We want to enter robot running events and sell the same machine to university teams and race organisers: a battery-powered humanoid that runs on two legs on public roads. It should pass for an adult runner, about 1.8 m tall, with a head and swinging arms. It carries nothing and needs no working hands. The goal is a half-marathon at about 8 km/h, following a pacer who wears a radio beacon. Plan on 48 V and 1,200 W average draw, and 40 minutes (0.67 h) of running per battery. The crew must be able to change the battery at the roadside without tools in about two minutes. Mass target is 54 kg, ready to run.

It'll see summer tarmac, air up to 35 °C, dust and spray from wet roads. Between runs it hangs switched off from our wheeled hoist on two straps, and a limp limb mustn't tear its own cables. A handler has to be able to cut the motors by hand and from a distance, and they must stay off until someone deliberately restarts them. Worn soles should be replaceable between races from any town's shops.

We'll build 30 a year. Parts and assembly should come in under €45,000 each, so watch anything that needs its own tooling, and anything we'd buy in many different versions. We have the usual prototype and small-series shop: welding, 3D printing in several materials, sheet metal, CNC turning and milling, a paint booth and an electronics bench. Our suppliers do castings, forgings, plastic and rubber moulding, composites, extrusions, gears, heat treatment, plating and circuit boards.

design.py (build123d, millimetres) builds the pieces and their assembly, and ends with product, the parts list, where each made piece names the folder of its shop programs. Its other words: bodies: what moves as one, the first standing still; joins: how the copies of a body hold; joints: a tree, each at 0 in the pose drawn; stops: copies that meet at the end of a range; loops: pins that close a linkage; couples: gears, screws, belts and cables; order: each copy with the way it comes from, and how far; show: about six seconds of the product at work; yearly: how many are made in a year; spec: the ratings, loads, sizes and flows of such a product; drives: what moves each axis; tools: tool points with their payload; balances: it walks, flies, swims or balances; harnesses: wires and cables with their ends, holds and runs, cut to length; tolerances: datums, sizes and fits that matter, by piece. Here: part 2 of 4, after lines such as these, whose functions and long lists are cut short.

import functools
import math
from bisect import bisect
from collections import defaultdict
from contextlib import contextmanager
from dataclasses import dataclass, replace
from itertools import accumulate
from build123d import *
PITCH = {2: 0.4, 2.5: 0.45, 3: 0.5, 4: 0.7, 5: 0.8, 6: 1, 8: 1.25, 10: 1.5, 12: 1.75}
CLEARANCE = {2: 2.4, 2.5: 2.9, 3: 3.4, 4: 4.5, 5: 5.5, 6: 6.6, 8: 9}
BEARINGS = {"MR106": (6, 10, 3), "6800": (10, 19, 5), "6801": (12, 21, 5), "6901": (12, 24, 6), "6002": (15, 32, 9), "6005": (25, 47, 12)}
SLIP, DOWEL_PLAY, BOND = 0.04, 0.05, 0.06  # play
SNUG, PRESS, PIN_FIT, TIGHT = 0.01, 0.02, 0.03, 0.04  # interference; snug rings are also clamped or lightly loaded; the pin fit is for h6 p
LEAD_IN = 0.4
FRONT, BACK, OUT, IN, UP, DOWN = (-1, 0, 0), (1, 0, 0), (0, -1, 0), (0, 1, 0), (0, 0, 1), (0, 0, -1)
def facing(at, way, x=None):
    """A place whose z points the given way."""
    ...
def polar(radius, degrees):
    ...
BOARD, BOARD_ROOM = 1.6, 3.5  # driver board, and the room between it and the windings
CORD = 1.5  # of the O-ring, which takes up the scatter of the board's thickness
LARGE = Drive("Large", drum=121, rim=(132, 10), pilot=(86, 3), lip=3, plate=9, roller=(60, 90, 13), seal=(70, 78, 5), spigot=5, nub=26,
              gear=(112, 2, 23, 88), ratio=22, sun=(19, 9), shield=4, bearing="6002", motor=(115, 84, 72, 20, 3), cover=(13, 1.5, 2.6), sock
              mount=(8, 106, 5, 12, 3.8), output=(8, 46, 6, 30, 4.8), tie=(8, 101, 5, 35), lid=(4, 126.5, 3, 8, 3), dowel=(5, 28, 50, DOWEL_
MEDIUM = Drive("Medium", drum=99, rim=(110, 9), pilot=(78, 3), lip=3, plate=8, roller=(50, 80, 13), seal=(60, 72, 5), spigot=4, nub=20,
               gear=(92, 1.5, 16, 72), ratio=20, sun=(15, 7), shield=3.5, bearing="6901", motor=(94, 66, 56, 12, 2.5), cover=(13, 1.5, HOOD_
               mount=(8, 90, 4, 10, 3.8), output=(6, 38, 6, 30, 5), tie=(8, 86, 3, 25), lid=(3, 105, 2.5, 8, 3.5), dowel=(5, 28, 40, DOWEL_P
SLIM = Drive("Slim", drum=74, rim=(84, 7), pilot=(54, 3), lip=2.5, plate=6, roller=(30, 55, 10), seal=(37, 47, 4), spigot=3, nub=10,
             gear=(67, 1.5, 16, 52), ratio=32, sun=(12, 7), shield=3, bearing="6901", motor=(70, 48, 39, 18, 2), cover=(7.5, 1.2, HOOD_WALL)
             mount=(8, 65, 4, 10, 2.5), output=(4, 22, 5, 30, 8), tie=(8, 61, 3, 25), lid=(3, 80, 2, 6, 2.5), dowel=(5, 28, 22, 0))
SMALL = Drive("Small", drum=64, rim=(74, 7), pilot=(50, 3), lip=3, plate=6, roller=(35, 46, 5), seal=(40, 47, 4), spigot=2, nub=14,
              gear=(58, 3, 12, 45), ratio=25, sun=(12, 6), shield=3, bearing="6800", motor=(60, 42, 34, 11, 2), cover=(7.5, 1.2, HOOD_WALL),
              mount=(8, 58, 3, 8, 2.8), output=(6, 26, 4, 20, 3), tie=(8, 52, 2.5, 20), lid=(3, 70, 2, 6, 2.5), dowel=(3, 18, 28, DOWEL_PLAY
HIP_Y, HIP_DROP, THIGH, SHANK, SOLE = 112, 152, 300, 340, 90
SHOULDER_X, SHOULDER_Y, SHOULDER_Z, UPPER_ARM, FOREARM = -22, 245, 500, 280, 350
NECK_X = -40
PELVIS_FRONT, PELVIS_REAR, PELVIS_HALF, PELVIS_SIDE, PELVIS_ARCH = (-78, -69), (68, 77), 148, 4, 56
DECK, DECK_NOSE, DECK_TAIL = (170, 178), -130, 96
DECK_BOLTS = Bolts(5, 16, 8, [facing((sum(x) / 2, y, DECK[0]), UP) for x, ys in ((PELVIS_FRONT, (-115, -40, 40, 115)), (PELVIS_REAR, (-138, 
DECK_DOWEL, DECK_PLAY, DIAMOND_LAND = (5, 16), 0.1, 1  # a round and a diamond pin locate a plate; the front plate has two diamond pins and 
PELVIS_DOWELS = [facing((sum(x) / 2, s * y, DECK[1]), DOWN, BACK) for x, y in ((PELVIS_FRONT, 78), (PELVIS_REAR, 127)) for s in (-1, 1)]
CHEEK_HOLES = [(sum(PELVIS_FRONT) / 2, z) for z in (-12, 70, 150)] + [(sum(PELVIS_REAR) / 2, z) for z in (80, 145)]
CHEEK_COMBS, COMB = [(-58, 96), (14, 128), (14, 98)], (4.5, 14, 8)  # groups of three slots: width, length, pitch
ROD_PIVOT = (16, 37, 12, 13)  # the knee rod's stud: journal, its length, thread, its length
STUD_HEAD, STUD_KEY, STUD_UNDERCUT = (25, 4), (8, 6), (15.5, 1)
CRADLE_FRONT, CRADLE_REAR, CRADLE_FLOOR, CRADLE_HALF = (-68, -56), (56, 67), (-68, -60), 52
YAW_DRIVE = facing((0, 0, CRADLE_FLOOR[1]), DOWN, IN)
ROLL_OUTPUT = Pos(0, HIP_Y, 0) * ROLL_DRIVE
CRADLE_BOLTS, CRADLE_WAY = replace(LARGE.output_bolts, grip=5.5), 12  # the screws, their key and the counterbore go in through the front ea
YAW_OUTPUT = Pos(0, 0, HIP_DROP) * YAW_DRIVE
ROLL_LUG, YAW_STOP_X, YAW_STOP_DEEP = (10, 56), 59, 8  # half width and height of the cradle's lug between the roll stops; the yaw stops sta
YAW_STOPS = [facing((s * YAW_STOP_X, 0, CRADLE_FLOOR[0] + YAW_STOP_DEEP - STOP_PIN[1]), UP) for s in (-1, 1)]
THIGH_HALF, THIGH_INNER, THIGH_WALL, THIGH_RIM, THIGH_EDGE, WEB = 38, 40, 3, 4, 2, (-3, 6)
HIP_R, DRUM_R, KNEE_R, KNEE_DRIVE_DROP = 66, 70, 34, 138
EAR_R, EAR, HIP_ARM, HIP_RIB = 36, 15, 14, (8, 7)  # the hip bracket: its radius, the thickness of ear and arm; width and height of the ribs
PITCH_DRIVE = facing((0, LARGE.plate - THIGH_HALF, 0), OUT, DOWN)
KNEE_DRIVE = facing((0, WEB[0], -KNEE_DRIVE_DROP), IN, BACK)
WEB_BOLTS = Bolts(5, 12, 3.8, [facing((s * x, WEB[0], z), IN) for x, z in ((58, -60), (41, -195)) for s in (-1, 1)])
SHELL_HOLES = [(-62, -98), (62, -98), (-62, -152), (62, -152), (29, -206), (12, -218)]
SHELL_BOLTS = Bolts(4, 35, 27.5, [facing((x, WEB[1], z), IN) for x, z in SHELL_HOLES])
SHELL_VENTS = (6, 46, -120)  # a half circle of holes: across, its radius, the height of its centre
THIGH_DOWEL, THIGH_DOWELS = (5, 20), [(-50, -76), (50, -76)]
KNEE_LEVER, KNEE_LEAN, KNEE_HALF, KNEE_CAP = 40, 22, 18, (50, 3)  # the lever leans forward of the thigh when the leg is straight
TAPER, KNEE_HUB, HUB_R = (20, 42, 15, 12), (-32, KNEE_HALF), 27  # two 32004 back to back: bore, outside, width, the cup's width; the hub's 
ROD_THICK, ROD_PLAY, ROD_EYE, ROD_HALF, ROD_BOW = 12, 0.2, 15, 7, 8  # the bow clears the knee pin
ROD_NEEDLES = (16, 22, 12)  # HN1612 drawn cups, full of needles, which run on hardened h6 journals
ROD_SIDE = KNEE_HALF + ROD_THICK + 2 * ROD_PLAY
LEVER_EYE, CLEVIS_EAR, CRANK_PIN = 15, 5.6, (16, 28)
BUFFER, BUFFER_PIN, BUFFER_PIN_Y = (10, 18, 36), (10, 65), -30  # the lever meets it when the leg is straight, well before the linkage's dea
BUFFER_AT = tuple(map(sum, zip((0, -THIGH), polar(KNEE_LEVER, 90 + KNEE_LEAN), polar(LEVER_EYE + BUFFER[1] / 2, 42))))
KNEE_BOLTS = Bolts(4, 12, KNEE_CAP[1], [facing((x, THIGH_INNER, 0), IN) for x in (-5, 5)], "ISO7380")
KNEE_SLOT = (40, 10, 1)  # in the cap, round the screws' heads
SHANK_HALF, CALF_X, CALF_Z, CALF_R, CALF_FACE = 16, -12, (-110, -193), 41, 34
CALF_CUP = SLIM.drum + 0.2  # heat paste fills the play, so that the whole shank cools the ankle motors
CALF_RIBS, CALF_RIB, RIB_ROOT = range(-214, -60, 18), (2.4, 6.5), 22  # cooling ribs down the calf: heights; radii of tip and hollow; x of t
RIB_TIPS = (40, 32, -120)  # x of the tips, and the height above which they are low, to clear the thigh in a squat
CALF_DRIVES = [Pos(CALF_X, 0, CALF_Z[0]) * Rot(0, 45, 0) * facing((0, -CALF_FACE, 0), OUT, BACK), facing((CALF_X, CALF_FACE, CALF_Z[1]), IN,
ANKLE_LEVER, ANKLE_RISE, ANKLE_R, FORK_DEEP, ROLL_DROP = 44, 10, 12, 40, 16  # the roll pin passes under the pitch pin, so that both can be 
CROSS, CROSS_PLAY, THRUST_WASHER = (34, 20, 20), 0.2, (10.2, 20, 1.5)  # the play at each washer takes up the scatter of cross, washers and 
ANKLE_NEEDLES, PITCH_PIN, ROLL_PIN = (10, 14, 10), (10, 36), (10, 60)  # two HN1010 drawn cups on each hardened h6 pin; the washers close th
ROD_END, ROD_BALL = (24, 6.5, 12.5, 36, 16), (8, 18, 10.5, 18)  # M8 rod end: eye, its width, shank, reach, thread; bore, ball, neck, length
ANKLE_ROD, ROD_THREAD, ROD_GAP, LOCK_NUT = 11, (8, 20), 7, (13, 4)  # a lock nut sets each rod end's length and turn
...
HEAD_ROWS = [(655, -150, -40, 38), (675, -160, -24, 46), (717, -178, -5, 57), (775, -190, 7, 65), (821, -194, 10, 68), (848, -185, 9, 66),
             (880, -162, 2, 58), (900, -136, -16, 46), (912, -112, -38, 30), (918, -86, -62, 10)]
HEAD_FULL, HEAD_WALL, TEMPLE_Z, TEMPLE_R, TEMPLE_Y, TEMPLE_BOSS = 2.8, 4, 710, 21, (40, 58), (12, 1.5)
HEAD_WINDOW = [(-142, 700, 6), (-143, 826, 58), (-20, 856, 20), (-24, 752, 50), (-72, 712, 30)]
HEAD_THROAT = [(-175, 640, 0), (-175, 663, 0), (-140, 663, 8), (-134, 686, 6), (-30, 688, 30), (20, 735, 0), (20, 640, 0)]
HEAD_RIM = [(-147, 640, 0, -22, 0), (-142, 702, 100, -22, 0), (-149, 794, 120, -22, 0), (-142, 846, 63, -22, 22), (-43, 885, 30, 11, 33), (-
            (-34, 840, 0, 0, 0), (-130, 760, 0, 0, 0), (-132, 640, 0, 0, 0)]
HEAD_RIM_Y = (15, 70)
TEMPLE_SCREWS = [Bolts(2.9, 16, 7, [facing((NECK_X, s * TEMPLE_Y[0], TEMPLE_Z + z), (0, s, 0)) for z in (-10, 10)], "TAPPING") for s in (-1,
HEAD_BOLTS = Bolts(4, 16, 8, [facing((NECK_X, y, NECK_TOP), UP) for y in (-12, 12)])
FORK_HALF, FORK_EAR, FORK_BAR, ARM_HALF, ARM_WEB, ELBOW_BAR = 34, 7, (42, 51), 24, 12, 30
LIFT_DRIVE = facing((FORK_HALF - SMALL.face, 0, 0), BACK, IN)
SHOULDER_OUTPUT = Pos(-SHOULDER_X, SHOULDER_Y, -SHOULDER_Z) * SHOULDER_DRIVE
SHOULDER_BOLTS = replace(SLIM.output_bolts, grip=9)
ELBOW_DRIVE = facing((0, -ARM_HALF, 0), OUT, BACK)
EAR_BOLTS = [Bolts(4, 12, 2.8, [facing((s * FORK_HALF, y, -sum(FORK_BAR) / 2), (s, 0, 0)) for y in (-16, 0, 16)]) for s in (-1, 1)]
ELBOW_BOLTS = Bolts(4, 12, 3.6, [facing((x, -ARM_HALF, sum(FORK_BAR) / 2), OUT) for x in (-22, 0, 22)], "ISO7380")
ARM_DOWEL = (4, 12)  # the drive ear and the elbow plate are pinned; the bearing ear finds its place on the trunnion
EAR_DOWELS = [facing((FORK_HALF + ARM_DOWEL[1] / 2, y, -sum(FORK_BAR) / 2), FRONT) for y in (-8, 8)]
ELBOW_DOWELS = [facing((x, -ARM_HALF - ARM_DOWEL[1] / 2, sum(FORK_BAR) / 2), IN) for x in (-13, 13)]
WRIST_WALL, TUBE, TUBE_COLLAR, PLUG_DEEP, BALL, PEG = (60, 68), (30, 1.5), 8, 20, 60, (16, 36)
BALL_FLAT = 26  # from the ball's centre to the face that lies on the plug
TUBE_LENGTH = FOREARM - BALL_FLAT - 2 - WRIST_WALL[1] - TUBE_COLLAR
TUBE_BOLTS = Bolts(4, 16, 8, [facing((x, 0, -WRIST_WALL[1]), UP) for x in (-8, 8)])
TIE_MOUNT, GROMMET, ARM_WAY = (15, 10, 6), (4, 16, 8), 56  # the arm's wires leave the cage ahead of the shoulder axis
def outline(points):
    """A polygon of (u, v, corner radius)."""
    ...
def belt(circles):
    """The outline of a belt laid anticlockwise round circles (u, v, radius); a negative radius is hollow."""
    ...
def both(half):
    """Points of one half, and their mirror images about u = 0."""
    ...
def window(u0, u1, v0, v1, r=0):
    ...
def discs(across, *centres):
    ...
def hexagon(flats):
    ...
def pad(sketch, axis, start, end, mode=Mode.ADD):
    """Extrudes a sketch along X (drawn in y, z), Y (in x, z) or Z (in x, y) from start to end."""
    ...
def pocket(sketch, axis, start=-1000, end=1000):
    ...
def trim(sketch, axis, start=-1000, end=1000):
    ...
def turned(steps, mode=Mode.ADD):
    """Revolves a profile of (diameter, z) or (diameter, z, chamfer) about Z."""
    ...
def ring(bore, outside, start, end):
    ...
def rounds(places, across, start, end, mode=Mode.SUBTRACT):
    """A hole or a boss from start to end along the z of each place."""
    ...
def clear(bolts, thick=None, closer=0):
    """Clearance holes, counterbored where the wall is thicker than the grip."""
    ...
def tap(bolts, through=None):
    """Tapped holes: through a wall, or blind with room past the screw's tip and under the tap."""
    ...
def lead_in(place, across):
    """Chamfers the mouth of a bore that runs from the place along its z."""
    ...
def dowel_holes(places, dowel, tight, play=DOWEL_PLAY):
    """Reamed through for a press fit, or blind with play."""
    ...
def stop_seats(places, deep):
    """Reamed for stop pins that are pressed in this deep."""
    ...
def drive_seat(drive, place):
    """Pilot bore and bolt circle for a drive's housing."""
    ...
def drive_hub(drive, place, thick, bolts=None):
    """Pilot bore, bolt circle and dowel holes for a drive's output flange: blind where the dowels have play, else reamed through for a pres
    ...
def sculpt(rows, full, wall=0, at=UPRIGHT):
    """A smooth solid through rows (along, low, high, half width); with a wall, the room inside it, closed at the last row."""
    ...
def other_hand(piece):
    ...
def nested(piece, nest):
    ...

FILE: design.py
def make_pelvis_cheek():
    """Ties the front plate to the rear one; its round nose runs out in a rib down the front ear."""
    stem = sum(PELVIS_FRONT) / 2
    with BuildPart() as part:
        pad(outline([(stem - 8, -26, 5), (stem + 5, -26, 5), (stem + 5, 54, 30), (-30, 96, 14), (8, 64, 10), (PELVIS_REAR[1] + 4, 64, 8), (PELVIS_REAR[1] + 4, DECK[0] - 1, 8),
                     (-116, DECK[0] - 1, 30), (-126, 92, 44), (stem - 14, 48, 30)]), "Y", -PELVIS_SIDE / 2, PELVIS_SIDE / 2)
        pocket(discs(CLEARANCE[4], *CHEEK_HOLES), "Y")
        pocket(discs(9, (-100, 136), (-100, 106), (56, 148), (56, 122), (56, 96)), "Y")
        pocket(outline([(-110, 94, 2.5), (-90, 66, 2.5), (-84, 84, 2.5)]), "Y")
        for x, z in CHEEK_COMBS:
            for k in (-1, 0, 1):
                pocket(belt([(x + k * COMB[2], z + s * (COMB[1] - COMB[0]) / 2, COMB[0] / 2) for s in (-1, 1)]), "Y")
        pocket(window(-62, -30, 116, 156, 8), "Y")
        pocket(window(30, 42, 104, 156, 5), "Y")
    return part.part


def make_deck():
    """The waist: pelvis below, torso cage and battery above."""
    half = [(DECK_NOSE, 56, 10), (-96, PELVIS_HALF + PELVIS_SIDE, 12), (PELVIS_REAR[1] + 4, PELVIS_HALF + PELVIS_SIDE, 6), (PELVIS_REAR[1] + 4, 24, 8), (DECK_TAIL, 14, 8)]
    with BuildPart() as part:
        pad(outline(half + [(x, -y, r) for x, y, r in half[::-1]]), "Z", *DECK)
        for s in (-1, 1):
            pocket(window(-64, -6, s * 5, s * 122, 10), "Z")
            pocket(window(4, 62, s * 5, s * 76, 10), "Z")
            pocket(outline([(-122, s * 40, 8), (-84, s * 40, 8), (-84, s * 138, 6), (-120, s * 60, 8)]), "Z")
            tap(RAIL_BOLTS.at(Pos(0, (s + 1) * 98, 0)), 8)
        clear(DECK_BOLTS)
        clear(FOOT_BOLTS)
        dowel_holes(PELVIS_DOWELS + SIDE_DOWELS, DECK_DOWEL, tight=True)
        tap(MODULE_BOLTS.at(IMU_PLACE), 8)
        tap(replace(CHEST_BOLTS, places=CHEST_BOLTS.places[:2]))
        pocket(discs(8, (LATCH_X, 0)), "Z")
    return part.part


# ================================================================ leg
def make_hip_cradle():
    """A U between the roll flange and a trunnion for the front bearing, with the yaw drive standing on its floor."""
    (x0, x1), (x2, x3), (z0, z1), crown = CRADLE_FRONT, CRADLE_REAR, CRADLE_FLOOR, 33
    (journal, _, wide), shoulder, (lug, tip) = BEARINGS["6005"], PELVIS_FRONT[1], ROLL_LUG
    with BuildPart() as part:
        pad(outline([(x0, z0, 4), (x3, z0, 4), (x3, crown, 0), (x2, crown, 0), (x2, z1, 6.5), (x1, z1, 6.5), (x1, crown, 0), (x0, crown, 0)]), "Y", -CRADLE_HALF, CRADLE_HALF)
        trim(belt([(0, -200, crown), (0, 0, crown)]) + window(-60, 60, z0, z1 + 6.5), "X")
        trim(belt([(x0 - 40, 0, crown), (-50, -crown - 14, -14), (0, 0, CRADLE_HALF), (50, -crown - 14, -14), (x3 + 40, 0, crown), (50, crown + 14, -14), (0, 0, CRADLE_HALF), (-50, crown + 14, -14)]), "Z")
        pad(belt(both([(0, 0, crown), (lug + 6.5, crown + 4, -6.5), (lug - 2, tip - 2, 2)])), "X", x2, x3)
        stop_seats(YAW_STOPS, YAW_STOP_DEEP)
        drive_seat(MEDIUM, YAW_DRIVE)
        drive_hub(LARGE, ROLL_OUTPUT, x3 - x2, CRADLE_BOLTS)
        pad(discs(journal + 5), "X", shoulder, x0)
        pad(discs(journal - SLIP / 2), "X", shoulder - wide + 0.5, x0)
        chamfer(part.faces().sort_by(Axis.X)[0].edges(), 1)
        rounds(CRADLE_BOLTS.at(ROLL_OUTPUT).places, CRADLE_WAY, CRADLE_BOLTS.grip, x3 - x0)
    return part.part


def make_hip_bracket():
    """Hangs on the yaw flange and reaches down the outside of the thigh to the pitch flange, as a channel whose ribs run out beside the hub."""
    top, inner, (rib, high) = HIP_DROP + CRADLE_FLOOR[1] - MEDIUM.face, -THIGH_HALF - 1, HIP_RIB
    outer = inner - EAR
    with BuildPart() as part:
        pad(outline([(outer, -EAR_R, 0), (inner, -EAR_R, 0), (inner, top - HIP_ARM, 6.5), (EAR_R, top - HIP_ARM, 0), (EAR_R, top, 0), (outer - high, top, 14),
                     (outer - high, 16, 20), (outer, -10, 20)]), "X", -EAR_R, EAR_R)
        trim(belt([(0, 0, EAR_R), (0, 200, EAR_R)]), "Y")
        trim(belt([(0, -200, EAR_R), (0, 0, EAR_R)]), "Z")
        pocket(window(rib - EAR_R, EAR_R - rib, -EAR_R, top), "Y", outer - high, outer)
        drive_hub(MEDIUM, YAW_OUTPUT, HIP_ARM)
        drive_hub(LARGE, PITCH_DRIVE, EAR)
        pocket(discs(7, (-18, 44), (18, 44), (-18, 58), (18, 58)), "Y")
    return part.part


def thigh_outline(inset=0):
    return belt(both([(0, -THIGH, KNEE_R - inset), (158, -262, -120 - inset), (0, -KNEE_DRIVE_DROP, DRUM_R - inset)])[:3] + [(0, 0, HIP_R - inset), (0, -KNEE_DRIVE_DROP, DRUM_R - inset), (-158, -262, -120 - inset)])


def knee_room():
    """What the shank sweeps between the thigh's cheeks."""
    return outline(both([(90, -360, 0), (90, -166, 0), (16, -234, 12)]))


def knee_bosses(wall, hub, seat):
    """On a cheek's wall: the seats of the knee pin and of the buffer's pin, which is bare where the rod passes."""
    pad(discs(26, (0, -THIGH)), "Y", wall, hub)
    pocket(discs(TAPER[0], (0, -THIGH)), "Y")
    pad(discs(BUFFER_PIN[0] + 6, BUFFER_AT), "Y", wall, seat)
    pocket(discs(BUFFER_PIN[0] + 0.1, BUFFER_AT), "Y", BUFFER_PIN_Y - 0.5, BUFFER_PIN_Y + BUFFER_PIN[1] + 0.5)


def make_thigh_frame(right=False):
    """The outer half of the thigh: holds the pitch drive, lets the knee drive through and ends in the outer knee cheek."""
    floor = THIGH_WALL - THIGH_HALF
    with BuildPart() as part:
        pad(thigh_outline(), "Y", -THIGH_HALF, WEB[0])
        chamfer(part.faces().sort_by(Axis.Y)[0].edges(), THIGH_EDGE)
        pocket(knee_room(), "Y", -KNEE_HALF - 3, 0)
        pocket(discs(LARGE.drum + 2), "Y", LARGE.plate - THIGH_HALF, 0)
        pocket(window(-43, 43, -115, -25, 9), "Y", LARGE.plate - THIGH_HALF, 0)
        pocket(belt([(0, -THIGH, KNEE_R - THIGH_RIM), (24, -222, 9), (24, -170, 9), (-24, -170, 9), (-24, -222, 9)]), "Y", floor, 0)
        pocket(discs(LARGE.drum + 2, (0, -KNEE_DRIVE_DROP)), "Y")
        knee_bosses(floor, KNEE_HUB[0], -KNEE_HALF - 0.5)
        drive_seat(LARGE, PITCH_DRIVE)
        tap(WEB_BOLTS)
        pocket(discs(THIGH_DOWEL[0] + DOWEL_PLAY, *THIGH_DOWELS), "Y", WEB[0] - 8, 0)
    return other_hand(part.part) if right else part.part


def make_thigh_web():
    """Lies between the halves of the thigh and carries the knee drive."""
    with BuildPart() as part:
        pad(thigh_outline(), "Y", *WEB)
        pocket(knee_room(), "Y")
        pocket(window(-90, 90, -50, 90) + discs(LARGE.drum + 4), "Y")
        drive_seat(LARGE, KNEE_DRIVE)
        clear(WEB_BOLTS, LARGE.plate)
        pocket(discs(SHELL_BOLTS.d, *{(s * x, z) for x, z in SHELL_HOLES for s in (-1, 1)}), "Y")
        pocket(discs(THIGH_DOWEL[0] - PRESS, *THIGH_DOWELS), "Y")
    return part.part


def make_thigh_shell(right=False):
    """The inner half: covers crank and rod, and is open in front of the knee, where the rod comes out."""
    roof = THIGH_INNER - THIGH_WALL
    with BuildPart() as part:
        pad(thigh_outline(), "Y", WEB[1], THIGH_INNER)
        pocket(window(-90, 90, -68, 90), "Y")
        chamfer(part.faces().sort_by(Axis.Y)[-1].edges(), THIGH_EDGE)
        pocket(outline([(-90, -360, 0), (90, -360, 0), (90, -166, 0), (23, -227, 6), (3, -227, 6), (3, -208, 6), (54, -172, 12), (54, -92, 9), (34, -73, 9), (-34, -73, 9),
                        (-56.5, -92, 9), (-56.5, -178, 3), (-90, -178, 0)]), "Y", 0, roof)
        knee_bosses(roof, KNEE_HUB[1], ROD_SIDE + 0.5)
        clear(SHELL_BOLTS, THIGH_INNER)
        pocket(Pos(0, SHELL_VENTS[2]) * discs(SHELL_VENTS[0], *[polar(SHELL_VENTS[1], a) for a in range(180, 361, 30)]), "Y")
        pocket(discs(THIGH_DOWEL[0] + DOWEL_PLAY, *THIGH_DOWELS), "Y", 0, WEB[1] + 8)
    return other_hand(part.part) if right else part.part


def make_knee_crank(right=False):
    """A clevis: its ear stands on a bridge on the side that the rod never sweeps."""
    low, high, eye, bridge = KNEE_HALF - WEB[0], ROD_SIDE - WEB[0], (KNEE_LEVER, 0, ROD_EYE - 1), (KNEE_LEVER - 1, 15, 11)
    with BuildPart() as part:
        pad(belt([(0, 0, 32), eye, bridge]), "Z", LARGE.face, low)
        pad(belt([eye, bridge]), "Z", low, high + CLEVIS_EAR)
        pocket(window(0, 70, -30, ROD_EYE + 1), "Z", low, high)
        drive_hub(LARGE, Pos(), low - LARGE.face)
        pocket(discs(CRANK_PIN[0] - PIN_FIT, eye[:2]), "Z")
        lead_in(facing((KNEE_LEVER, 0, high + CLEVIS_EAR), DOWN), CRANK_PIN[0] - PIN_FIT)
    return other_hand(part.part) if right else part.part


def make_knee_rod():
    long, waist = THIGH - KNEE_DRIVE_DROP, 40 - ROD_BOW + ROD_HALF
    with BuildPart() as part:
        pad(belt([(0, 0, ROD_EYE), (0, -long, ROD_EYE), (waist, 42 - long, -40), (waist, -42, -40)]), "Y", -ROD_THICK / 2, ROD_THICK / 2)
        pocket(discs(ROD_NEEDLES[1], (0, 0), (0, -long)), "Y")
        for z in (0, -long):
            lead_in(facing((0, ROD_THICK / 2, z), OUT), ROD_NEEDLES[1])
    return part.part


def make_knee_stud(stock=0):
    """Its case-hardened, ground journal is the needles' raceway; stock is what the lathe leaves on it."""
    (journal, long, d, deep), (head, high), (key, socket), (neck, wide) = ROD_PIVOT, STUD_HEAD, STUD_KEY, STUD_UNDERCUT
    across, relief, top = journal - SNUG + 2 * stock, d - 1.4 * PITCH[d], long + high
    with BuildPart() as part:
        turned([(0, -deep), (d, -deep, 1), (d, -3), (relief, -3), (relief, 0), (across, 0, 0.8), (across, long - wide), (neck, long - wide), (neck, long), (head, long), (head, top, 0.5),
                (key + 0.2, top, 0.7), (key + 0.2, top - socket - 1.5), (0, top - socket - 1.5)])
        pocket(hexagon(key), "Z", top - socket, top)
    return part.part


def make_knee_pin():
    """Its cap clamps cheek, cone, spacer, cone and cheek in one stack."""
    shank, head = TAPER[0] - SLIP / 2, -THIGH_HALF - THIGH_INNER
    with BuildPart() as part:
        turned([(0, -0.5), (shank, -0.5, 1), (shank, head), (KNEE_CAP[0], head), (KNEE_CAP[0], head - KNEE_CAP[1], 1), (12, head - KNEE_CAP[1]), (12, -30), (0, -30)])
        tap(replace(KNEE_BOLTS, places=[Pos(p.position.X, 0, 0) for p in KNEE_BOLTS.places]))
    return part.part


def make_knee_spacer():
    """Between the cones; it is faced to suit each pair, for no end play. Its collar centres it in the hub until the pin is in."""
    long, bore, collar = KNEE_HUB[1] - KNEE_HUB[0] - 2 * TAPER[2], TAPER[0] + 0.2, TAPER[1] - 6
    with BuildPart() as part:
        turned([(bore, 0, LEAD_IN), (26, 0), (26, long / 2 - 1.5), (collar, long / 2 - 1.5), (collar, long / 2 + 1.5), (26, long / 2 + 1.5), (26, long), (bore, long, LEAD_IN)])
    return part.part


def make_knee_cap():
    (across, floor), (long, wide, deep) = KNEE_CAP, KNEE_SLOT
    with BuildPart() as part:
        turned([(0, 0), (across, 0), (across, floor + deep, 1), (0, floor + deep)])
        pocket(belt([(s * (long - wide) / 2, 0, wide / 2) for s in (-1, 1)]), "Z", floor, floor + deep)
        clear(replace(KNEE_BOLTS, places=[Pos(p.position.X, 0, 0) for p in KNEE_BOLTS.places]))
    return part.part


def calf_ribs():
    """Tips and hollows for the shank's outline; the hollows leave the cups their walls."""
    (tip, hollow), circles = CALF_RIB, []
    for z in CALF_RIBS:
        between = z + CALF_RIBS.step / 2
        clear_of_cups = CALF_X + math.sqrt(max(0, *((CALF_R + hollow) ** 2 - (between - cup) ** 2 for cup in CALF_Z)))
        circles += [(RIB_TIPS[z > RIB_TIPS[2]] - tip, z, tip), (max(RIB_ROOT + hollow, clear_of_cups), between, -hollow)]
    return circles[:-1]


def make_shank(right=False):
    """Knee hub and lever, two cups that face opposite ways for the ankle drives, a ribbed beam and the ankle fork."""
    lever, (upper, lower), (_, seat, wide, _) = polar(KNEE_LEVER, 90 + KNEE_LEAN), CALF_Z, TAPER
    slot, waist, tip = CROSS[1] / 2 + THRUST_WASHER[2] + CROSS_PLAY, (upper + lower) / 2, -SHANK - ANKLE_R
    with BuildPart() as part:
        pad(belt([(0, -SHANK, ANKLE_R), (28.5, -226, -8), *calf_ribs(), (29, -58, -8), (0, 0, HUB_R), (*lever, LEVER_EYE), (0, 0, HUB_R),
                  (-62, -44, -40), (CALF_X, upper, CALF_R), (CALF_X - 47, waist, -20), (CALF_X, lower, CALF_R), (-63, -258, -40)]), "Y", -SHANK_HALF, SHANK_HALF)
        pad(belt([(0, 0, HUB_R), (*lever, LEVER_EYE)]), "Y", -KNEE_HALF, KNEE_HALF)
        pad(discs(seat + 9), "Y", *KNEE_HUB)
        pad(discs(2 * ANKLE_R - 2, (0, -SHANK)), "Y", -PITCH_PIN[1] / 2, PITCH_PIN[1] / 2)
        for place, z, s in zip(CALF_DRIVES, CALF_Z, (-1, 1)):
            pad(discs(SLIM.drum + 6, (CALF_X, z)), "Y", 0, s * (CALF_FACE + SLIM.plate))
            pocket(discs(CALF_CUP, (CALF_X, z)), "Y", s * CALF_FACE, -s * CALF_FACE)
            drive_seat(SLIM, place)
        for s, end in zip((-1, 1), KNEE_HUB):
            mouth = facing((0, end, 0), (0, -s, 0))
            rounds([mouth], seat - TIGHT, 0, wide)
            lead_in(mouth, seat - TIGHT)
            lead_in(facing((0, s * PITCH_PIN[1] / 2, -SHANK), (0, -s, 0)), PITCH_PIN[0] - PIN_FIT)
            pocket(belt([(-0.5, -283, 10), (-2, -254, 15)]), "Y", s * 2, s * SHANK_HALF)
            pocket(window(-17, 14, -66, -33, 9), "Y", s * 3, s * SHANK_HALF)
        pocket(discs(seat - 5), "Y")
        pocket(discs(ROD_PIVOT[2], lever), "Y")
        pocket(discs(ROD_PIVOT[0], lever), "Y", ROD_SIDE - ROD_PIVOT[1])  # the shoulder is let in, so that the thread takes no shear
        lead_in(facing((lever[0], KNEE_HALF, lever[1]), OUT), ROD_PIVOT[0])
        pocket(outline(both([(slot + 1, tip - 1, 0), (slot, tip + 2, 0), (slot, FORK_DEEP - SHANK, 6.5)])), "X")
        pocket(discs(PITCH_PIN[0] - PIN_FIT, (0, -SHANK)), "Y")
    return other_hand(part.part) if right else part.part


def make_ankle_crank(right=False):
    """A clevis round the rod end, with its bridge on the upper side. A left one faces the robot's left."""
    low, eye, bridge = SLIM.face + ANKLE_EARS[0], (ANKLE_LEVER, 0, ANKLE_EYE), (ANKLE_LEVER - 4, -11, 10)
    top, hub, (across, centre, deep) = low + ANKLE_SLOT + ANKLE_EARS[1], SLIM.face + ANKLE_CRANK, ANKLE_SCALLOP
    with BuildPart() as part:
        pad(belt([(0, 0, SLIM.seal[0] / 2), bridge, eye]), "Z", SLIM.face, hub)
        pad(belt([bridge, eye]), "Z", hub, top)
        pocket(window(0, 70, -ROD_END[0] / 2 - 1, 30), "Z", low, low + ANKLE_SLOT)
        pocket(discs(across, centre), "Z", hub - deep, hub)
        drive_hub(SLIM, Rot(0, 0, -ANKLE_CLOCK), ANKLE_CRANK, ANKLE_BOLTS)
        pocket(discs(ROD_BALL[0] - PRESS, eye[:2]), "Z")
        lead_in(facing((ANKLE_LEVER, 0, top), DOWN), ROD_BALL[0] - PRESS)
    return other_hand(part.part) if right else part.part


def make_ankle_rod(length):
    """M8 at both ends, for a lock nut and a rod end."""
    d, long = ROD_THREAD
    relief = d - 1.4 * PITCH[d]
    end = [(ANKLE_ROD, 0, 0.5), (relief, 0), (relief, 2), (d, 2), (d, long, 1), (0, long)]
    with BuildPart() as part:
        turned([(across, -z, *c) for across, z, *c in end[::-1]] + [(across, length + z, *c) for across, z, *c in end])
    return part.part


def make_ankle_cross():
    (long, wide, high), seat = (v / 2 for v in CROSS), ANKLE_NEEDLES[1]
    with BuildPart() as part:
        pad(outline(both([(long, -ROLL_DROP - high, 0.5), (long, high - ROLL_DROP, 0.5), (7, high + 0.5, 6)])), "Y", -wide, wide)
        pocket(discs(seat), "Y")
        pocket(discs(seat, (0, -ROLL_DROP)), "X")
        for place in cross_faces():
            lead_in(place * Rot(180, 0, 0), seat)
    return part.part


def cross_faces():
    """The four mouths of the cross's bores, z outward."""
    return [place for s in (-1, 1) for place in (facing((0, s * CROSS[1] / 2, 0), (0, s, 0)), facing((s * CROSS[0] / 2, 0, -ROLL_DROP), (s, 0, 0)))]


def sole(more=0):
    """The foot plate seen from above."""
    return belt([(-146, 0, 22 + more), (-105, 0, 37 + more), (62, 0, 28 + more), (-105, 0, 37 + more)])


def make_foot():
    """A sole plate under a spine that runs from heel to toe and rises into two lugs for the cross and, through the shoe's throat, into a T-shaped horn for the rods."""
    gap, heel, (x, z), (low, high), lug = CROSS[0] / 2 + THRUST_WASHER[2] + CROSS_PLAY, ROLL_PIN[1] / 2, HORN_AT, FOOT_PLATE, FOOT_LUG - ROLL_DROP
    gusset = polar(HORN_R, 45)
    spine = [(-164, low, 0), (86, low, 0), (86, high, 0), (80, high, 20), (heel, -42, 6.5), (heel, lug, 2), (gap, lug, 1), (gap, -44, 4.5), (-gap, -44, 4.5),
             (-gap, lug, 1), (x + gusset[0], z + HORN_CREST[1] + gusset[1], 0), (x - HORN_R, z, 0), (x - HORN_R, -38, 6.5), (-100, -43, 200), (-158, high, 20), (-164, high, 0)]
    with BuildPart() as part:
        pad(sole(), "Z", low, high)
        pad(outline(spine), "Y", -FOOT_LUG, FOOT_LUG)
        pad(belt([(x, z, HORN_R), (x, z + HORN_CREST[1], HORN_R)]), "Y", -HORN_CREST[0], HORN_CREST[0])
        pad(discs(2 * HORN_R, HORN_AT), "Y", -FOOT_HORN, FOOT_HORN)
        pocket(discs(ROLL_PIN[0] - PIN_FIT, (0, -ROLL_DROP)), "X")
        lead_in(facing((heel, 0, -ROLL_DROP), FRONT), ROLL_PIN[0] - PIN_FIT)
        pocket(discs(HORN_BOLT[0], HORN_AT), "Y")
        for bolts in (TOE_BOLTS, HEEL_BOLTS):
            tap(bolts, high - low)
    return part.part


@functools.cache
def last(wall=0):
    """The shoe's inside; with a wall, the room inside a filler."""
    ends = [wall] + [0] * (len(LAST_ROWS) - 2) + [-wall]
    return sculpt([(x + dx, low + wall, high - wall, half - wall) for (x, low, high, half), dx in zip(LAST_ROWS, ends)], SHOE_FULL, at=Plane.XY)

def filler(x0, x1, top, bolts):
    """A hollow length of the last, open below, that stands on the foot plate by its end wall and two bosses."""
    low, high = FOOT_PLATE
    with BuildPart() as room:
        add(last(FILLER_WALL))
        trim(window(x0 + FILLER_WALL, x1 - FILLER_WALL, low - 1, top - FILLER_WALL), "Y")
        rounds(bolts.places, 13, 0, 90)
    add(last())
    trim(window(x0, x1, low, top), "Y")
    add(room.part, mode=Mode.SUBTRACT)
    pocket(sole(0.5), "Z", low, high)
    pocket(window(-FOOT_LUG - 0.5, FOOT_LUG + 0.5, low, -34), "X", -100, 60)
    clear(bolts, 90)


def make_toe_filler():
    """Fills the toe box, and gives the laces an instep to close on."""
    with BuildPart() as part:
        filler(-200, TOE_END, 30, TOE_BOLTS)
    return part.part


def make_heel_filler():
    """For the shoe's counter to grip."""
    with BuildPart() as part:
        filler(HEEL_START, 200, HEEL_TOP, HEEL_BOLTS)
    return part.part


def make_shoe():
    """A road racing shoe with a rocker sole, as sold; it is laced up to the horn, and its tongue is folded forward. Foam sole, cloth upper and laces are one solid"""
    opening = [(TOE_END, -12, 4), (-30, -12, 10), (-12, -32, 14), (94, -28, 26)]
    with BuildPart() as inside:
        add(last())
        trim(window(-200, 200, FOOT_PLATE[0], 60), "Y")
    with BuildPart() as part:
        add(sculpt(SHOE_ROWS, SHOE_FULL, at=Plane.XY))
        pad(belt([(-116, -1, 6), (-70, -7, 9)]), "Y", -24, 24)
        for x, z in ((-124, -22), (-109, -18), (-94, -15), (-79, -11), (-64, -8)):  # laces
            pad(discs(6, (x, z)), "Y", -27, 27)
        add(inside.part, mode=Mode.SUBTRACT)
        pocket(outline(opening + [(x, -y, r) for x, y, r in opening[::-1]]), "Z", -40, 60)
    return part.part


# ================================================================ torso
def make_torso_side(right=False):
    (x0, x1), y = SIDE_X, (-SIDE_Y[1], -SIDE_Y[0])
    with BuildPart() as part:
        pad(outline([(x0 + 12, DECK[1], 1), (x1, DECK[1], 1), (x1, 520, 30), (x1 - 22, TOP[0], 4), (x0 + 22, TOP[0], 4), (x0 - 4, 525, 30), (x0, 300, 50)]), "Y", *y)
        for (z0, z1), skin in zip(SIDE_WINDOWS, (SIDE_SKIN, 0)):
            pocket(window(CABLE_WINDOW[0], -11, z0, z1, 10), "Y", y[0] + skin, y[1])
            pocket(window(5, 31, z0, z1, 9), "Y", y[0] + skin, y[1])
        pocket(window(*CABLE_WINDOW[:2], SIDE_WINDOWS[0][0], CABLE_WINDOW[2], 10), "Y")
        pocket(discs(6, *SIDE_HOLES), "Y")
        pocket(discs(GROMMET[1], (SHOULDER_X - ARM_WAY, SHOULDER_Z)), "Y")
        rounds([SHOULDER_DRIVE], SLIM.drum + 1, 0, -5)
        drive_seat(SLIM, SHOULDER_DRIVE)
        stop_seats(SHOULDER_STOPS, SIDE_Y[1] - SIDE_Y[0])
        tap(FOOT_BOLTS)
        dowel_holes(SIDE_DOWELS, DECK_DOWEL, tight=False, play=DECK_PLAY)
        tap(TOP_BOLTS)
        tap(FLANK_BOLTS, 8)
        clear(TRAY_BOLTS[0])
    return other_hand(part.part) if right else part.part


def make_torso_top():
    half = [(SIDE_X[0], 110, 6), (SIDE_X[0] + 24, SIDE_Y[1] + 2, 6), (SIDE_X[1] - 24, SIDE_Y[1] + 2, 6), (SIDE_X[1], 110, 6)]
    with BuildPart() as part:
        pad(outline(half + [(x, -y, r) for x, y, r in half[::-1]]), "Z", *TOP)
        for s in (-1, 1):
            pocket(window(-74, -16, s * 40, s * 122, 10), "Z")
            pocket(discs(EYE_BOLT[0], (EYE_AT[0], s * EYE_AT[1])), "Z")
        pocket(window(2, 31, -88, 88, 10), "Z")
        clear(TOP_BOLTS)
        for bolts in (NECK_BOLTS, COLLAR_BOLTS, RADIO_BOLTS):
            tap(bolts, 8)
        tap(CHEST_BOLTS)
        tap(BACK_BOLTS)
    return part.part


def plug_outline(more=0):
    return window(-PLUG[0] / 2 - more, PLUG[0] / 2 + more, PLUG_Z - PLUG[1] / 2 - more, PLUG_Z + PLUG[1] / 2 + more, 2)


def make_tray():
    """The bulkhead: electronics in front, battery behind."""
    with BuildPart() as part:
        pad(window(-SIDE_Y[0], SIDE_Y[0], DECK[1] + 6, TRAY_TOP, 3), "X", *TRAY)
        for s in (-1, 1):
            pocket(window(s * 8, s * 112, 206, 262, 8), "X")
            pocket(window(s * 48, s * 112, 282, 372, 8), "X")
            pocket(discs(FAN[0] - 4, (s * FAN_AT[0], FAN_AT[1])), "X")
        pocket(window(-28, 28, 322, 428, 8), "X")
        pocket(plug_outline(PLUG_FLOAT + 0.3), "X")
        for bolts in (SOCKET_BOLTS, *[FAN_BOLTS.at(p) for p in FAN_PLACES]):
            tap(bolts, 6)
        pocket(discs(3, *[(y, POWER_Z + z) for y, z in POWER_HOLES]), "X")
        pocket(discs(CLAMP_INSERT, (0, CLAMP_Z)), "X")
        for bolts in TRAY_BOLTS:
            tap(bolts)
        with Locations(*[p * Pos(0, 0, COMPUTER_BOLTS.grip) for p in COMPUTER_BOLTS.places]):
            CounterSinkHole(CLEARANCE[4] / 2, 4.5, counter_sink_angle=90)
    return part.part


def make_battery_rail():
    """Its rebate guides the rib of the battery case. Both ends are bevelled and tapped, so that it serves on either side."""
    inner, (x0, x1) = -PACK_HALF - PACK_PLAY, RAIL_X
    with BuildPart() as part:
        pad(outline([(x0, -RAIL_Y, 0), (x1, -RAIL_Y, 0), (x1, inner - 3, 0), (x1 - 6, inner, 0), (x0 + 6, inner, 0), (x0, inner - 3, 0)]), "Z", DECK[1], RAIL_TOP)
        pocket(window(inner - PACK_RIB, 0, 0, DECK[1] + PACK_RIB + PACK_PLAY), "X")
        clear(RAIL_BOLTS, RAIL_TOP - DECK[1])
        end = BACK_BOLTS.places[0]
        tap(replace(BACK_BOLTS, places=[end, end * Pos(0, 0, RAIL_X[0] - RAIL_X[1]) * Rot(180, 0, 0)]))
    return part.part


def make_battery_case():
    """Its front edges and the noses of its ribs are bevelled, to find the cover's opening and the rails. Air comes in through its front."""
    (x0, x1), rib = PACK_X, DECK[1] + PACK_RIB
    with BuildPart() as part:
        pad(window(-PACK_HALF, PACK_HALF, DECK[1], PACK_TOP, 4), "X", x0, x1)
        chamfer(part.faces().sort_by(Axis.X)[0].edges(), PACK_LEAD)
        for s in (-1, 1):
            side, edge = s * PACK_HALF, s * (PACK_HALF + PACK_RIB)
            pad(outline([(x0 + 3, 0, 0), (x0 + 3, side, 0), (x0 + 15, edge, 0), (RAIL_X[1], edge, 0), (RAIL_X[1], 0, 0)]), "Z", DECK[1], rib)
            pocket(outline([(x0, rib - 4, 0), (x0 + 12, rib, 0), (x0, rib, 0)]), "Y", side, edge)
        pocket(window(2 - PACK_HALF, PACK_HALF - 2, rib, PACK_TOP - 2, 2), "X", x0 + 2, x1)
        rounds(PACK_SCREWS.places, 11, 0, 2 - x1, Mode.ADD)
        rounds(PACK_SCREWS.places, 2.3, 0, -12)
        pad(discs(13, (0, CLAMP_Z)), "X", x0, x1)
        pocket(discs(CLEARANCE[6], (0, CLAMP_Z)), "X")
        pocket(plug_outline(PACK_PLAY), "X")
        for ys, z0, z1 in PACK_VENTS:
            for y in (s * y for y in ys for s in (-1, 1)):
                pocket(window(y - PACK_SLOT / 2, y + PACK_SLOT / 2, z0, z1, 2), "X", x0, x0 + 2)
        pocket(outline([(x0, DECK[1], 0), (x0 + 12, DECK[1], 0), (x0, DECK[1] + 5.4, 0)]), "Y", -4, 4)  # the ramp that pushes the latch pin down
        pocket(belt([(LATCH_X, s * PACK_PLAY, 2.9) for s in (-1, 1)]), "Z", DECK[1], rib)
    return part.part


def make_battery_lid():
    """Solid behind the handle and the thumb screw, hollowed elsewhere; the pack's fan blows out through its grille."""
    x0, x1, fan, grille = PACK_X[1], PACK_X[1] + PACK_LID, PACK_FAN[0] / 2 + PACK_PLAY, PACK_FAN_PLACE.position.X + PACK_FAN[1] + 3.5
    with BuildPart() as part:
        pad(window(-PACK_HALF, PACK_HALF, DECK[1], PACK_TOP, 4), "X", x0, x1)
        chamfer(part.faces().sort_by(Axis.X)[-1].edges(), 1.5)
        pad(Pos(0, PACK_FAN_Z) * window(-fan - 2, fan + 2, -fan - 2, fan + 2, 6), "X", x1, grille + 2)
        pocket(Pos(0, PACK_FAN_Z) * window(-fan, fan, -fan, fan, 4), "X", x0, grille)
        for z in range(-32, 33, 8):
            half = math.sqrt((fan - 4) ** 2 - z ** 2)
            pocket(Pos(0, PACK_FAN_Z + z) * window(-half, half, -PACK_SLOT / 2, PACK_SLOT / 2, 2), "X")
        pocket(window(8 - PACK_HALF, PACK_HALF - 8, CLAMP_Z + 15, PACK_TOP - 15, 6), "X", x0, x1 - 2)
        for s in (-1, 1):
            pocket(window(s * 14, s * (PACK_HALF - 8), CLAMP_Z - 14, CLAMP_Z + 30, 6), "X", x0, x1 - 2)
        pad(discs(CLAMP_BOSS[0], (0, CLAMP_Z)), "X", x1, x1 + CLAMP_BOSS[1])
        pocket(discs(CLEARANCE[6], (0, CLAMP_Z)), "X")
        rounds(HANDLE_SCREWS.at(HANDLE_PLACE).places, 2.3, 0, -PACK_LID)
        clear(PACK_SCREWS, PACK_LID)
    return part.part


def make_cell_pack():
    """52 cells between two holders, with air ways between them, a way for the thumb screw, the monitoring board on top, the plug in front and posts for the fan behind."""
    x0, x1, z0, (port_x, port_y, port_z) = PACK_X[0] + 2, PACK_X[1] - PACK_PAD[2], DECK[1] + PACK_RIB, PACK_FAN_PORT
    grid = [(i, k) for i in range(-3, 4) for k in range(-2, 6) if (i or k) and not (abs(i) == 3 and k in (-2, 5))] + [(0, 6)]
    plenum = window(-74, 74, z0 + 18, PACK_TOP - 24, 4) - discs(19, (0, CLAMP_Z))
    with BuildPart() as part:
        holder = outline(both([(66, z0, 0), (66, z0 + 16, 0), (PACK_HALF - 2.8, z0 + 16, 0), (PACK_HALF - 2.8, PACK_TOP - 18, 0), (66, PACK_TOP - 18, 0), (66, PACK_TOP - 2.8, 0)]))
        pad(holder, "X", x0, (x0 + x1 - CELL[1]) / 2)
        pad(holder, "X", (x0 + x1 + CELL[1]) / 2, x1)
        pad(discs(CELL[0], *[(CELL_PITCH * i, CLAMP_Z + CELL_PITCH * k) for i, k in grid]), "X", x0, x1)
        pad(window(14, 64, PACK_TOP - 24, PACK_TOP - 10), "X", x0, x1)
        pocket(plenum, "X", x0, x0 + PLENUM)
        pocket(plenum, "X", x1 - PLENUM, x1)
        pocket(discs(AIR_WAY, *[(CELL_PITCH * (i + 0.5), CLAMP_Z + CELL_PITCH * (k + 0.5)) for i in range(-3, 3) for k in range(-2, 5)]), "X")
        rounds(PACK_FAN_BOLTS.at(PACK_FAN_PLACE).places, 12, 0, -PLENUM - 4, Mode.ADD)
        tap(PACK_FAN_BOLTS.at(PACK_FAN_PLACE), 7)
        pad(window(port_y - 5, port_y + 5, port_z, PACK_TOP - 20), "X", x1 - PLENUM, port_x + 4)
        pocket(Pos(port_x, port_y) * gh_socket(2), "Z", port_z, port_z + GH_DEEP)
        pad(plug_outline(), "X", TRAY[0] - 7, x0 + PLENUM)
        pocket(contact_seats(), "X", TRAY[0] - 7, TRAY[0])
        pocket(discs(15, (0, CLAMP_Z)), "X")
    return part.part


def contact_seats():
    return discs(CONTACT[0], *[(y, PLUG_Z) for y in CONTACT_YS]) + discs(SIGNAL[0], *SIGNALS)


def make_battery_pad():
    """As squeezed between lid and pack."""
    with BuildPart() as part:
        Box(*PACK_PAD)
    return part.part


def make_power_board():
    with BuildPart() as part:
        pad(window(-POWER_BOARD[0] / 2, POWER_BOARD[0] / 2, -POWER_BOARD[1] / 2, POWER_BOARD[1] / 2), "Z", 0, BOARD)
        pocket(discs(3.2, *POWER_HOLES), "Z")
    return part.part


@functools.cache
def torso(wall=0):
    return sculpt(TORSO_ROWS, TORSO_FULL, wall)


def cover_skin(bolts, ribs=()):
    """The torso's wall, with a boss from it to the cage at each screw, and ribs (sketch, from y, to y)."""
    with BuildPart() as room:
        add(torso(WALL))
        rounds(bolts.places, 11, 0, 90)
        for rib, start, end in ribs:
            pocket(rib, "Y", start, end)
    add(torso())
    add(room.part, mode=Mode.SUBTRACT)
    clear(bolts, 90)


def make_chest():
    """The silver front with its raised bib and the tab under it."""
    with BuildPart() as bib:
        add(sculpt(BIB_ROWS, TORSO_FULL))
        trim(outline(both(BIB_EDGE)), "X", -250, -90)
    with BuildPart() as bib_room:
        add(Pos(WALL + 0.5, 0, 0) * sculpt(BIB_ROWS, TORSO_FULL))
        trim(offset(outline(both(BIB_EDGE)), -WALL, mode=Mode.PRIVATE), "X", -250, -80)
    with BuildPart() as room:
        add(torso(WALL))
        add(bib_room.part)
        rounds(CHEST_BOLTS.places, 11, 0, 90)
    with BuildPart() as part:
        add(torso())
        add(bib.part)
        pad(window(-BIB_TAB[0], *BIB_TAB[:3], 4), "X", BIB_TAB[3], 0)
        add(room.part, mode=Mode.SUBTRACT)
        trim(outline(both(CHEST_EDGE)), "X", -250, -50)
        clear(CHEST_BOLTS, 90)
    return nested(part.part, CHEST_NEST)


def make_back():
    """The battery passes through it."""
    with BuildPart() as part:
        rib = outline([(80, 100, 0), (140, 100, 0), (140, 540, 0), (92, 470, 0), (90, PACK_TOP, 0), (80, HEM, 0)])
        cover_skin(BACK_BOLTS, [(rib, s * (PACK_HALF + 1), s * (PACK_HALF + 5)) for s in (-1, 1)])
        trim(window(-PANEL_Y, PANEL_Y, HEM, YOKE), "X", 0, 200)
        pocket(window(-PACK_HALF - 1.5, PACK_HALF + 1.5, 100, PACK_TOP + 1.5, 5), "X")
        for z in range(414, 460, 11):
            for s in (-1, 1):
                pocket(belt([(s * 16, z, 2.5), (s * 76, z, 2.5)]), "X")
        for place, well in ((STOP_PLACE, 43), (SWITCH_PLACE, 38)):
            rounds([place], well + 2 * WALL, -3, 13, Mode.ADD)
            rounds([place], well, 0, 20)
            rounds([place], 16.3, -5, 0)
    return nested(part.part, BACK_NEST)


def eye_well(side):
    return discs(EYE_WELL, (EYE_AT[0], side * EYE_AT[1]))


def make_flank(right=False):
    """The black side, with the armhole and the arch over the hip."""
    edge = [(y + SEAM, z, r) for y, z, r in CHEST_EDGE]
    with BuildPart() as part:
        cover_skin(FLANK_BOLTS, [(discs(2 * (ARMHOLE + WALL), (SHOULDER_X, SHOULDER_Z)), -250, -ARMHOLE_LIP)])
        trim(window(-250, -20, HEM, 700), "X")
        pocket(outline(both(edge + [(PANEL_Y + SEAM, 700, 0)])), "X", -250, -50)
        pocket(window(-PANEL_Y - SEAM, 0, 100, 700), "X", -50, 200)
        pocket(outline(ARCH), "Y")
        pocket(discs(2 * ARMHOLE, (SHOULDER_X, SHOULDER_Z)), "Y")
        pocket(eye_well(-1), "Z", TOP[1], 700)
    piece = nested(part.part, FLANK_NEST)
    return other_hand(piece) if right else piece


def collar_window(more=0):
    return outline([(-124 - more, -30 - more, 10), (-92 + more, -44 - more, 8), (-92 + more, 44 + more, 8), (-124 - more, 30 + more, 10)])


def make_collar():
    with BuildPart() as part:
        cover_skin(COLLAR_BOLTS)
        trim(window(-PANEL_Y, PANEL_Y, TOP[1], 700), "X")
        pocket(window(-250, 200, -200, 200) - window(-30, 20, -90, 90), "Z", 500, YOKE + SEAM)
        pocket(discs(NECK_RING[0] + 1, (NECK_X, 0)), "Z")
        pocket(eye_well(-1) + eye_well(1), "Z")
        pocket(collar_window(0.1), "Z")
    return part.part


def make_radio_window():
    """Bare nylon over the radio's aerial, where the collar has metallic paint."""
    with BuildPart() as part:
        add(torso())
        add(torso(WALL), mode=Mode.SUBTRACT)
        trim(collar_window(), "Z", 560, 700)
    return part.part


def make_radio_bracket():
    """Two cheeks on a foot hold the radio above the cage, just behind its window."""
    x0, x1, z0 = SIDE_X[0], SIDE_X[0] + 10, TOP[1]
    high, low = ((RADIO_PLACE * Pos(x, 0, 0)).position for x in (-8, 8))
    with BuildPart() as part:
        pad(outline([(x0, z0, 0), (x1, z0, 0), (x1, z0 + 20, 4), (high.X, high.Z, 0), (low.X, low.Z, 0), (x0, z0 + 7, 0)]), "Y", -30, 30)
        pocket(window(-20, 20, z0 + 7, z0 + 60, 4), "X")
        pad(window(x0, x1, -42, 42, 3), "Z", z0, z0 + RADIO_BOLTS.grip)
        clear(RADIO_BOLTS)
        rounds(RADIO_SCREWS.at(RADIO_PLACE).places, 2.3, 0, -11)
    return part.part


# ================================================================ head
def make_neck():
    z0, z1 = TOP[1], TOP[1] + NECK_FOOT[1]
    with BuildPart() as part:
        turned([(NECK_D - 6, z0), (NECK_FOOT[0], z0, LEAD_IN), (NECK_FOOT[0], z1, LEAD_IN), (NECK_D, z1), (NECK_D, NECK_TOP, 1), (0, NECK_TOP), (0, NECK_TOP - 14), (NECK_D - 6, NECK_TOP - 14)])
        clear(NECK_BOLTS.at(Pos(-NECK_X, 0, 0)))
        tap(HEAD_BOLTS.at(Pos(-NECK_X, 0, 0)))
    return part.part


def make_head_base():
    """A cuff over the neck and the barrel between the temples."""
    across, z0, z1 = NECK_RING
    with BuildPart() as part:
        turned([(NECK_D + 0.5, z0), (across + 14, z0), (across + 13, z0 + 1.5), (across + 5, z0 + 6), (across, z1), (NECK_D + 6, z1 + 4), (NECK_D + 6, NECK_TOP + 8), (30, TEMPLE_Z), (0, TEMPLE_Z), (0, NECK_TOP), (NECK_D + 0.5, NECK_TOP)])
        pad(discs(2 * TEMPLE_R - 2, (0, TEMPLE_Z)), "Y", -TEMPLE_Y[0], TEMPLE_Y[0])
        clear(HEAD_BOLTS.at(Pos(-NECK_X, 0, 0)), 70)
        for bolts in TEMPLE_SCREWS:
            rounds(bolts.at(Pos(-NECK_X, 0, 0)).places, 2.3, 0, -12)
    return part.part


@functools.cache
def head_shell():
    """An egg with the throat cut away, open right through from side to side."""
    with BuildPart() as part:
        add(sculpt(HEAD_ROWS, HEAD_FULL))
        add(sculpt(HEAD_ROWS, HEAD_FULL, HEAD_WALL), mode=Mode.SUBTRACT)
        pocket(outline(HEAD_THROAT) + outline(HEAD_WINDOW), "Y")
    return part.part


def rim_seat(side):
    """What a rim takes of the shell. It widens outward, so that the seam crosses the wall nearly square and the rim centres itself."""
    with BuildPart() as part:
        loft([Pos(0, side * y, 0) * (Plane.XZ * outline([(x + k * dx, z + k * dz, r) for x, z, r, dx, dz in HEAD_RIM])) for k, y in enumerate(HEAD_RIM_Y)], ruled=True)
    return part.part


def make_head():
    """Visor, crown, windowed nape, jaw bars and temple discs."""
    temple = (NECK_X, TEMPLE_Z)
    with BuildPart() as part:
        add(head_shell())
        pocket(discs(2 * TEMPLE_R - 1, temple), "Y")
        pocket(window(-34, 34, 752, 846, 20), "X", -30, 50)
        pocket(window(NECK_X - TEMPLE_R + 0.7, NECK_X, NECK_TOP, TEMPLE_Z), "Y", -TEMPLE_Y[0], TEMPLE_Y[0])
        pocket(window(NECK_X - 2, 20, NECK_TOP, TEMPLE_Z - 1), "Y")  # the nape ends level, at its full thickness
        for s in (-1, 1):
            add(rim_seat(s), mode=Mode.SUBTRACT)
            pad(discs(2 * TEMPLE_R, temple), "Y", s * TEMPLE_Y[0], s * TEMPLE_Y[1])
            pocket(discs(2 * TEMPLE_R - 6, temple) - discs(2 * TEMPLE_R - 12, temple), "Y", s * TEMPLE_Y[1], s * (TEMPLE_Y[1] - 1.5))
            pad(discs(TEMPLE_BOSS[0], temple), "Y", s * TEMPLE_Y[1], s * (TEMPLE_Y[1] + TEMPLE_BOSS[1]))
        for bolts in TEMPLE_SCREWS:
            clear(bolts, 30)
    return part.part


def make_head_rim(right=False):
    """The silver edge along brow and cheek."""
    with BuildPart() as part:
        add(head_shell())
        add(rim_seat(-1), mode=Mode.INTERSECT)
    return other_hand(part.part) if right else part.part


# ================================================================ arm
def make_shoulder_bracket():
    """From the pitch flange out through the armhole to a ring for the roll drive."""
    root, x0 = SHOULDER_Y - SIDE_Y[1] + SLIM.plate - SLIM.face, FORK_HALF - SMALL.face
    with BuildPart() as part:
        pad(outline([(-SHOULDER_HUB, root, 0), (-SHOULDER_HUB, root - 9, 0), (x0 + 3, root - 9, 6.5), (x0 + 3, 56, 10), (x0, 46, 0), (x0, -34, 0), (x0 + SMALL.plate, -34, 0),
                     (x0 + SMALL.plate, 42, 10), (x0 + 13, 56, 0), (x0 + 13, root, 6)]), "Z", -34, 34)
        trim(belt([(0, 0, 34), (54, -48, -20), (root + 40, 0, SHOULDER_HUB), (54, 48, -20)]), "X")
        pocket(window(-40, 0, -40, 40) - discs(2 * SHOULDER_HUB), "Y", root - 10, root)
        drive_hub(SLIM, SHOULDER_OUTPUT, SHOULDER_BOLTS.grip, SHOULDER_BOLTS)
        drive_seat(SMALL, LIFT_DRIVE)
    return part.part


def fork_ear(side):
    pad(belt([(0, 0, 21), (2 - ARM_HALF, -FORK_BAR[1], 2), (ARM_HALF - 2, -FORK_BAR[1], 2)]), "X", side * FORK_HALF, side * (FORK_HALF + FORK_EAR))
    clear(EAR_BOLTS[side > 0], FORK_EAR)


def make_drive_ear():
    with BuildPart() as part:
        fork_ear(1)
        drive_hub(SMALL, LIFT_DRIVE, FORK_EAR)
        dowel_holes(EAR_DOWELS, ARM_DOWEL, tight=True)
    return part.part


def make_bearing_ear():
    (_, seat, wide), mouth = BEARINGS["6801"], facing((-FORK_HALF - FORK_EAR, 0, 0), BACK)
    with BuildPart() as part:
        fork_ear(-1)
        rounds([mouth], seat - PRESS, 0, wide)
        rounds([mouth], seat - 3, 0, FORK_EAR)
        lead_in(mouth, seat - PRESS)
    return part.part


def make_upper_arm():
    """An I: the bar of the shoulder fork, a slotted web, and the bar over the elbow."""
    (a, b), web = FORK_BAR, ARM_WEB / 2
    with BuildPart() as part:
        pad(outline(both([(ELBOW_BAR, a - UPPER_ARM, 1), (ELBOW_BAR, b - UPPER_ARM, 1), (web, b - UPPER_ARM, 6.5), (web, -b, 6.5), (FORK_HALF, -b, 0), (FORK_HALF, -a, 0)])), "Y", -ARM_HALF, ARM_HALF)
        for z0, z1 in ((-134, -66), (-214, -146)):
            pocket(window(-15, 15, z0, z1, 9), "X")
        for bolts in (*EAR_BOLTS, ELBOW_BOLTS.at(Pos(0, 0, -UPPER_ARM))):
            tap(bolts)
        for turn in (0, 180):  # at both ends of the bar, so that it serves on either side
            dowel_holes([Rot(0, 0, turn) * p for p in EAR_DOWELS], ARM_DOWEL, tight=False)
        dowel_holes([Pos(0, 0, -UPPER_ARM) * p for p in ELBOW_DOWELS], ARM_DOWEL, tight=False)
    return part.part


def make_elbow_plate():
    with BuildPart() as part:
        pad(belt([(0, 0, 34), (ELBOW_BAR - 2, FORK_BAR[1], 2), (2 - ELBOW_BAR, FORK_BAR[1], 2)]), "Y", -ARM_HALF - SMALL.plate, -ARM_HALF)
        drive_seat(SMALL, ELBOW_DRIVE)
        clear(ELBOW_BOLTS, SMALL.plate)
        dowel_holes(ELBOW_DOWELS, ARM_DOWEL, tight=True)
    return part.part


def make_forearm_bracket():
    inner, (a, b) = -ARM_HALF - SMALL.face, WRIST_WALL
    with BuildPart() as part:
        pad(outline([(inner, 30, 0), (inner - FORK_EAR, 30, 0), (inner - FORK_EAR, -b, 4), (17, -b, 0), (17, -a, 0), (inner, -a, 6.5)]), "X", -30, 30)
        trim(outline(both([(17, -b - 1, 0), (17, 8 - a, 20), (32, -6, 20), (18, 30, 14)])), "Y")
        pocket(window(-20, 20, 0, 20) - discs(34), "Z", -b, 1 - a)
        drive_hub(SMALL, ELBOW_DRIVE, FORK_EAR)
        clear(TUBE_BOLTS)
    return part.part


def make_forearm_tube():
    with BuildPart() as part:
        ring(TUBE[0] - 2 * TUBE[1], TUBE[0], 0, TUBE_LENGTH)
    return part.part


def make_root_plug():
    seat, end = TUBE[0] - 2 * TUBE[1] - 0.2, -TUBE_COLLAR - PLUG_DEEP
    with BuildPart() as part:
        turned([(0, 0), (34, 0, 1), (34, -TUBE_COLLAR, 1), (seat, -TUBE_COLLAR), (seat, end, 1), (0, end)])
        tap(TUBE_BOLTS.at(Pos(0, 0, WRIST_WALL[1])))
    return part.part


def make_ball_plug():
    seat = TUBE[0] - 2 * TUBE[1] - 0.2
    with BuildPart() as part:
        turned([(10, 2 + PLUG_DEEP), (seat, 2 + PLUG_DEEP, 1), (seat, 2), (TUBE[0], 2), (TUBE[0], 0), (PEG[0] - 0.1, 0), (PEG[0] - 0.1, 1 - PEG[1], 1), (10, 1 - PEG[1])])
    return part.part


def make_ball():
    with BuildPart() as part:
        Sphere(BALL / 2)
        pocket(discs(BALL), "Z", BALL_FLAT, BALL)
        pocket(discs(PEG[0]), "Z", BALL_FLAT - PEG[1], BALL)
    return part.part


# ================================================================ standard parts and bought units
def make_screw(kind, d, length):
    key = {2: 1.5, 2.5: 2, 2.9: 2, 3: 2.5, 4: 3, 5: 4, 6: 5}[d]
    cap = {2: 3.8, 2.5: 4.5, 2.9: 5.5, 3: 5.5, 4: 7, 5: 8.5, 6: 10}[d]
    head = {"ISO4762": [(d, 0), (cap, 0), (cap, d), (0, d)],
            "ISO7380": [(d, 0), (1.9 * d, 0), (1.9 * d, 0.1 * d), (d, 0.55 * d), (0, 0.55 * d)],
            "ISO10642": [(d, -0.62 * d), (2.24 * d, 0), (0, 0)],
            "TAPPING": [(d, 0), (cap, 0), (cap, 1.4), (3.6, 2.4), (0, 2.4)]}[kind]
    with BuildPart() as part:
        turned([(0, -length), (d, -length), *head])
        pocket(hexagon(key if kind == "ISO4762" else key - 0.5), "Z", head[-1][1] - 0.45 * d, d)
    return part.part


def make_set_screw(d, length):
    with BuildPart() as part:
        turned([(0, -length), (d, -length, 0.35), (d, 0), (0, 0)])
        pocket(hexagon(d / 2), "Z", -d / 2, 0)
    return part.part


def make_shoulder_screw(shoulder, long, thread, deep):
    head, top = shoulder + 4, long + shoulder / 4
    with BuildPart() as part:
        turned([(0, -deep), (thread, -deep, 1), (thread, 0), (shoulder - SLIP, 0), (shoulder - SLIP, long), (head, long), (head, top, 0.5), (0, top)])
        pocket(hexagon(shoulder / 2), "Z", long - 2, top)
    return part.part


def make_bearing_ring(size, outer):
    bore, outside, wide = BEARINGS[size]
    race = bore + 0.32 * (outside - bore)
    with BuildPart() as part:
        turned([(race + 0.1, 0), (outside, 0, 0.3), (outside, wide, 0.3), (race + 0.1, wide)] if outer else [(bore, 0, 0.3), (race, 0), (race, wide), (bore, wide, 0.3)])
    return part.part


def make_taper_ring(outer):
    """The cup, or the cone with its rollers and seal; z = 0 is the cone's back face. The rollers are one solid"""
    bore, outside, wide, cup = TAPER
    with BuildPart() as part:
        turned([(38.7, wide - cup), (outside, wide - cup, 0.3), (outside, wide, 0.6), (32, wide)] if outer else
               [(bore, 0, 0.6), (31, 0), (31, 1), (outside - 0.4, 1), (outside - 0.4, wide - cup - 0.1), (38.6, wide - cup - 0.1), (32.4, wide - 1), (27, wide - 1), (27, wide), (bore, wide, 0.3)])
    return part.part


def make_sleeve(bore, outside, long):
    """A washer or a ring magnet; without a bore, a dowel or a disc magnet; a seal without its lip"""
    with BuildPart() as part:
        turned([(bore, 0), (outside, 0, 0.3), (outside, long, 0.3), (bore, long)])
    return part.part


def make_needle_cup(bore, outside, long):
    """Cup and needles are one solid"""
    return make_sleeve(bore + SLIP, outside + TIGHT, long)


def make_diamond_pin():
    """Its head is relieved to two lands, so that it locates along x only."""
    across, long = DECK_DOWEL
    with BuildPart() as part:
        turned([(0, 0), (across, 0, 0.3), (across, long, 0.5), (0, long)])
        diamond = outline(both([(0, -0.35 * across, 0), (across / 2, -DIAMOND_LAND / 2, 0), (across / 2, DIAMOND_LAND / 2, 0), (0, 0.35 * across, 0)]))
        pocket(discs(2 * across) - diamond - window(-across, across, -DIAMOND_LAND / 2, DIAMOND_LAND / 2), "Z", long / 2, long)
    return part.part


def make_o_ring(d):
    with BuildPart() as part:
        Torus((d.o_ring + CORD) / 2, CORD / 2)
    return part.part
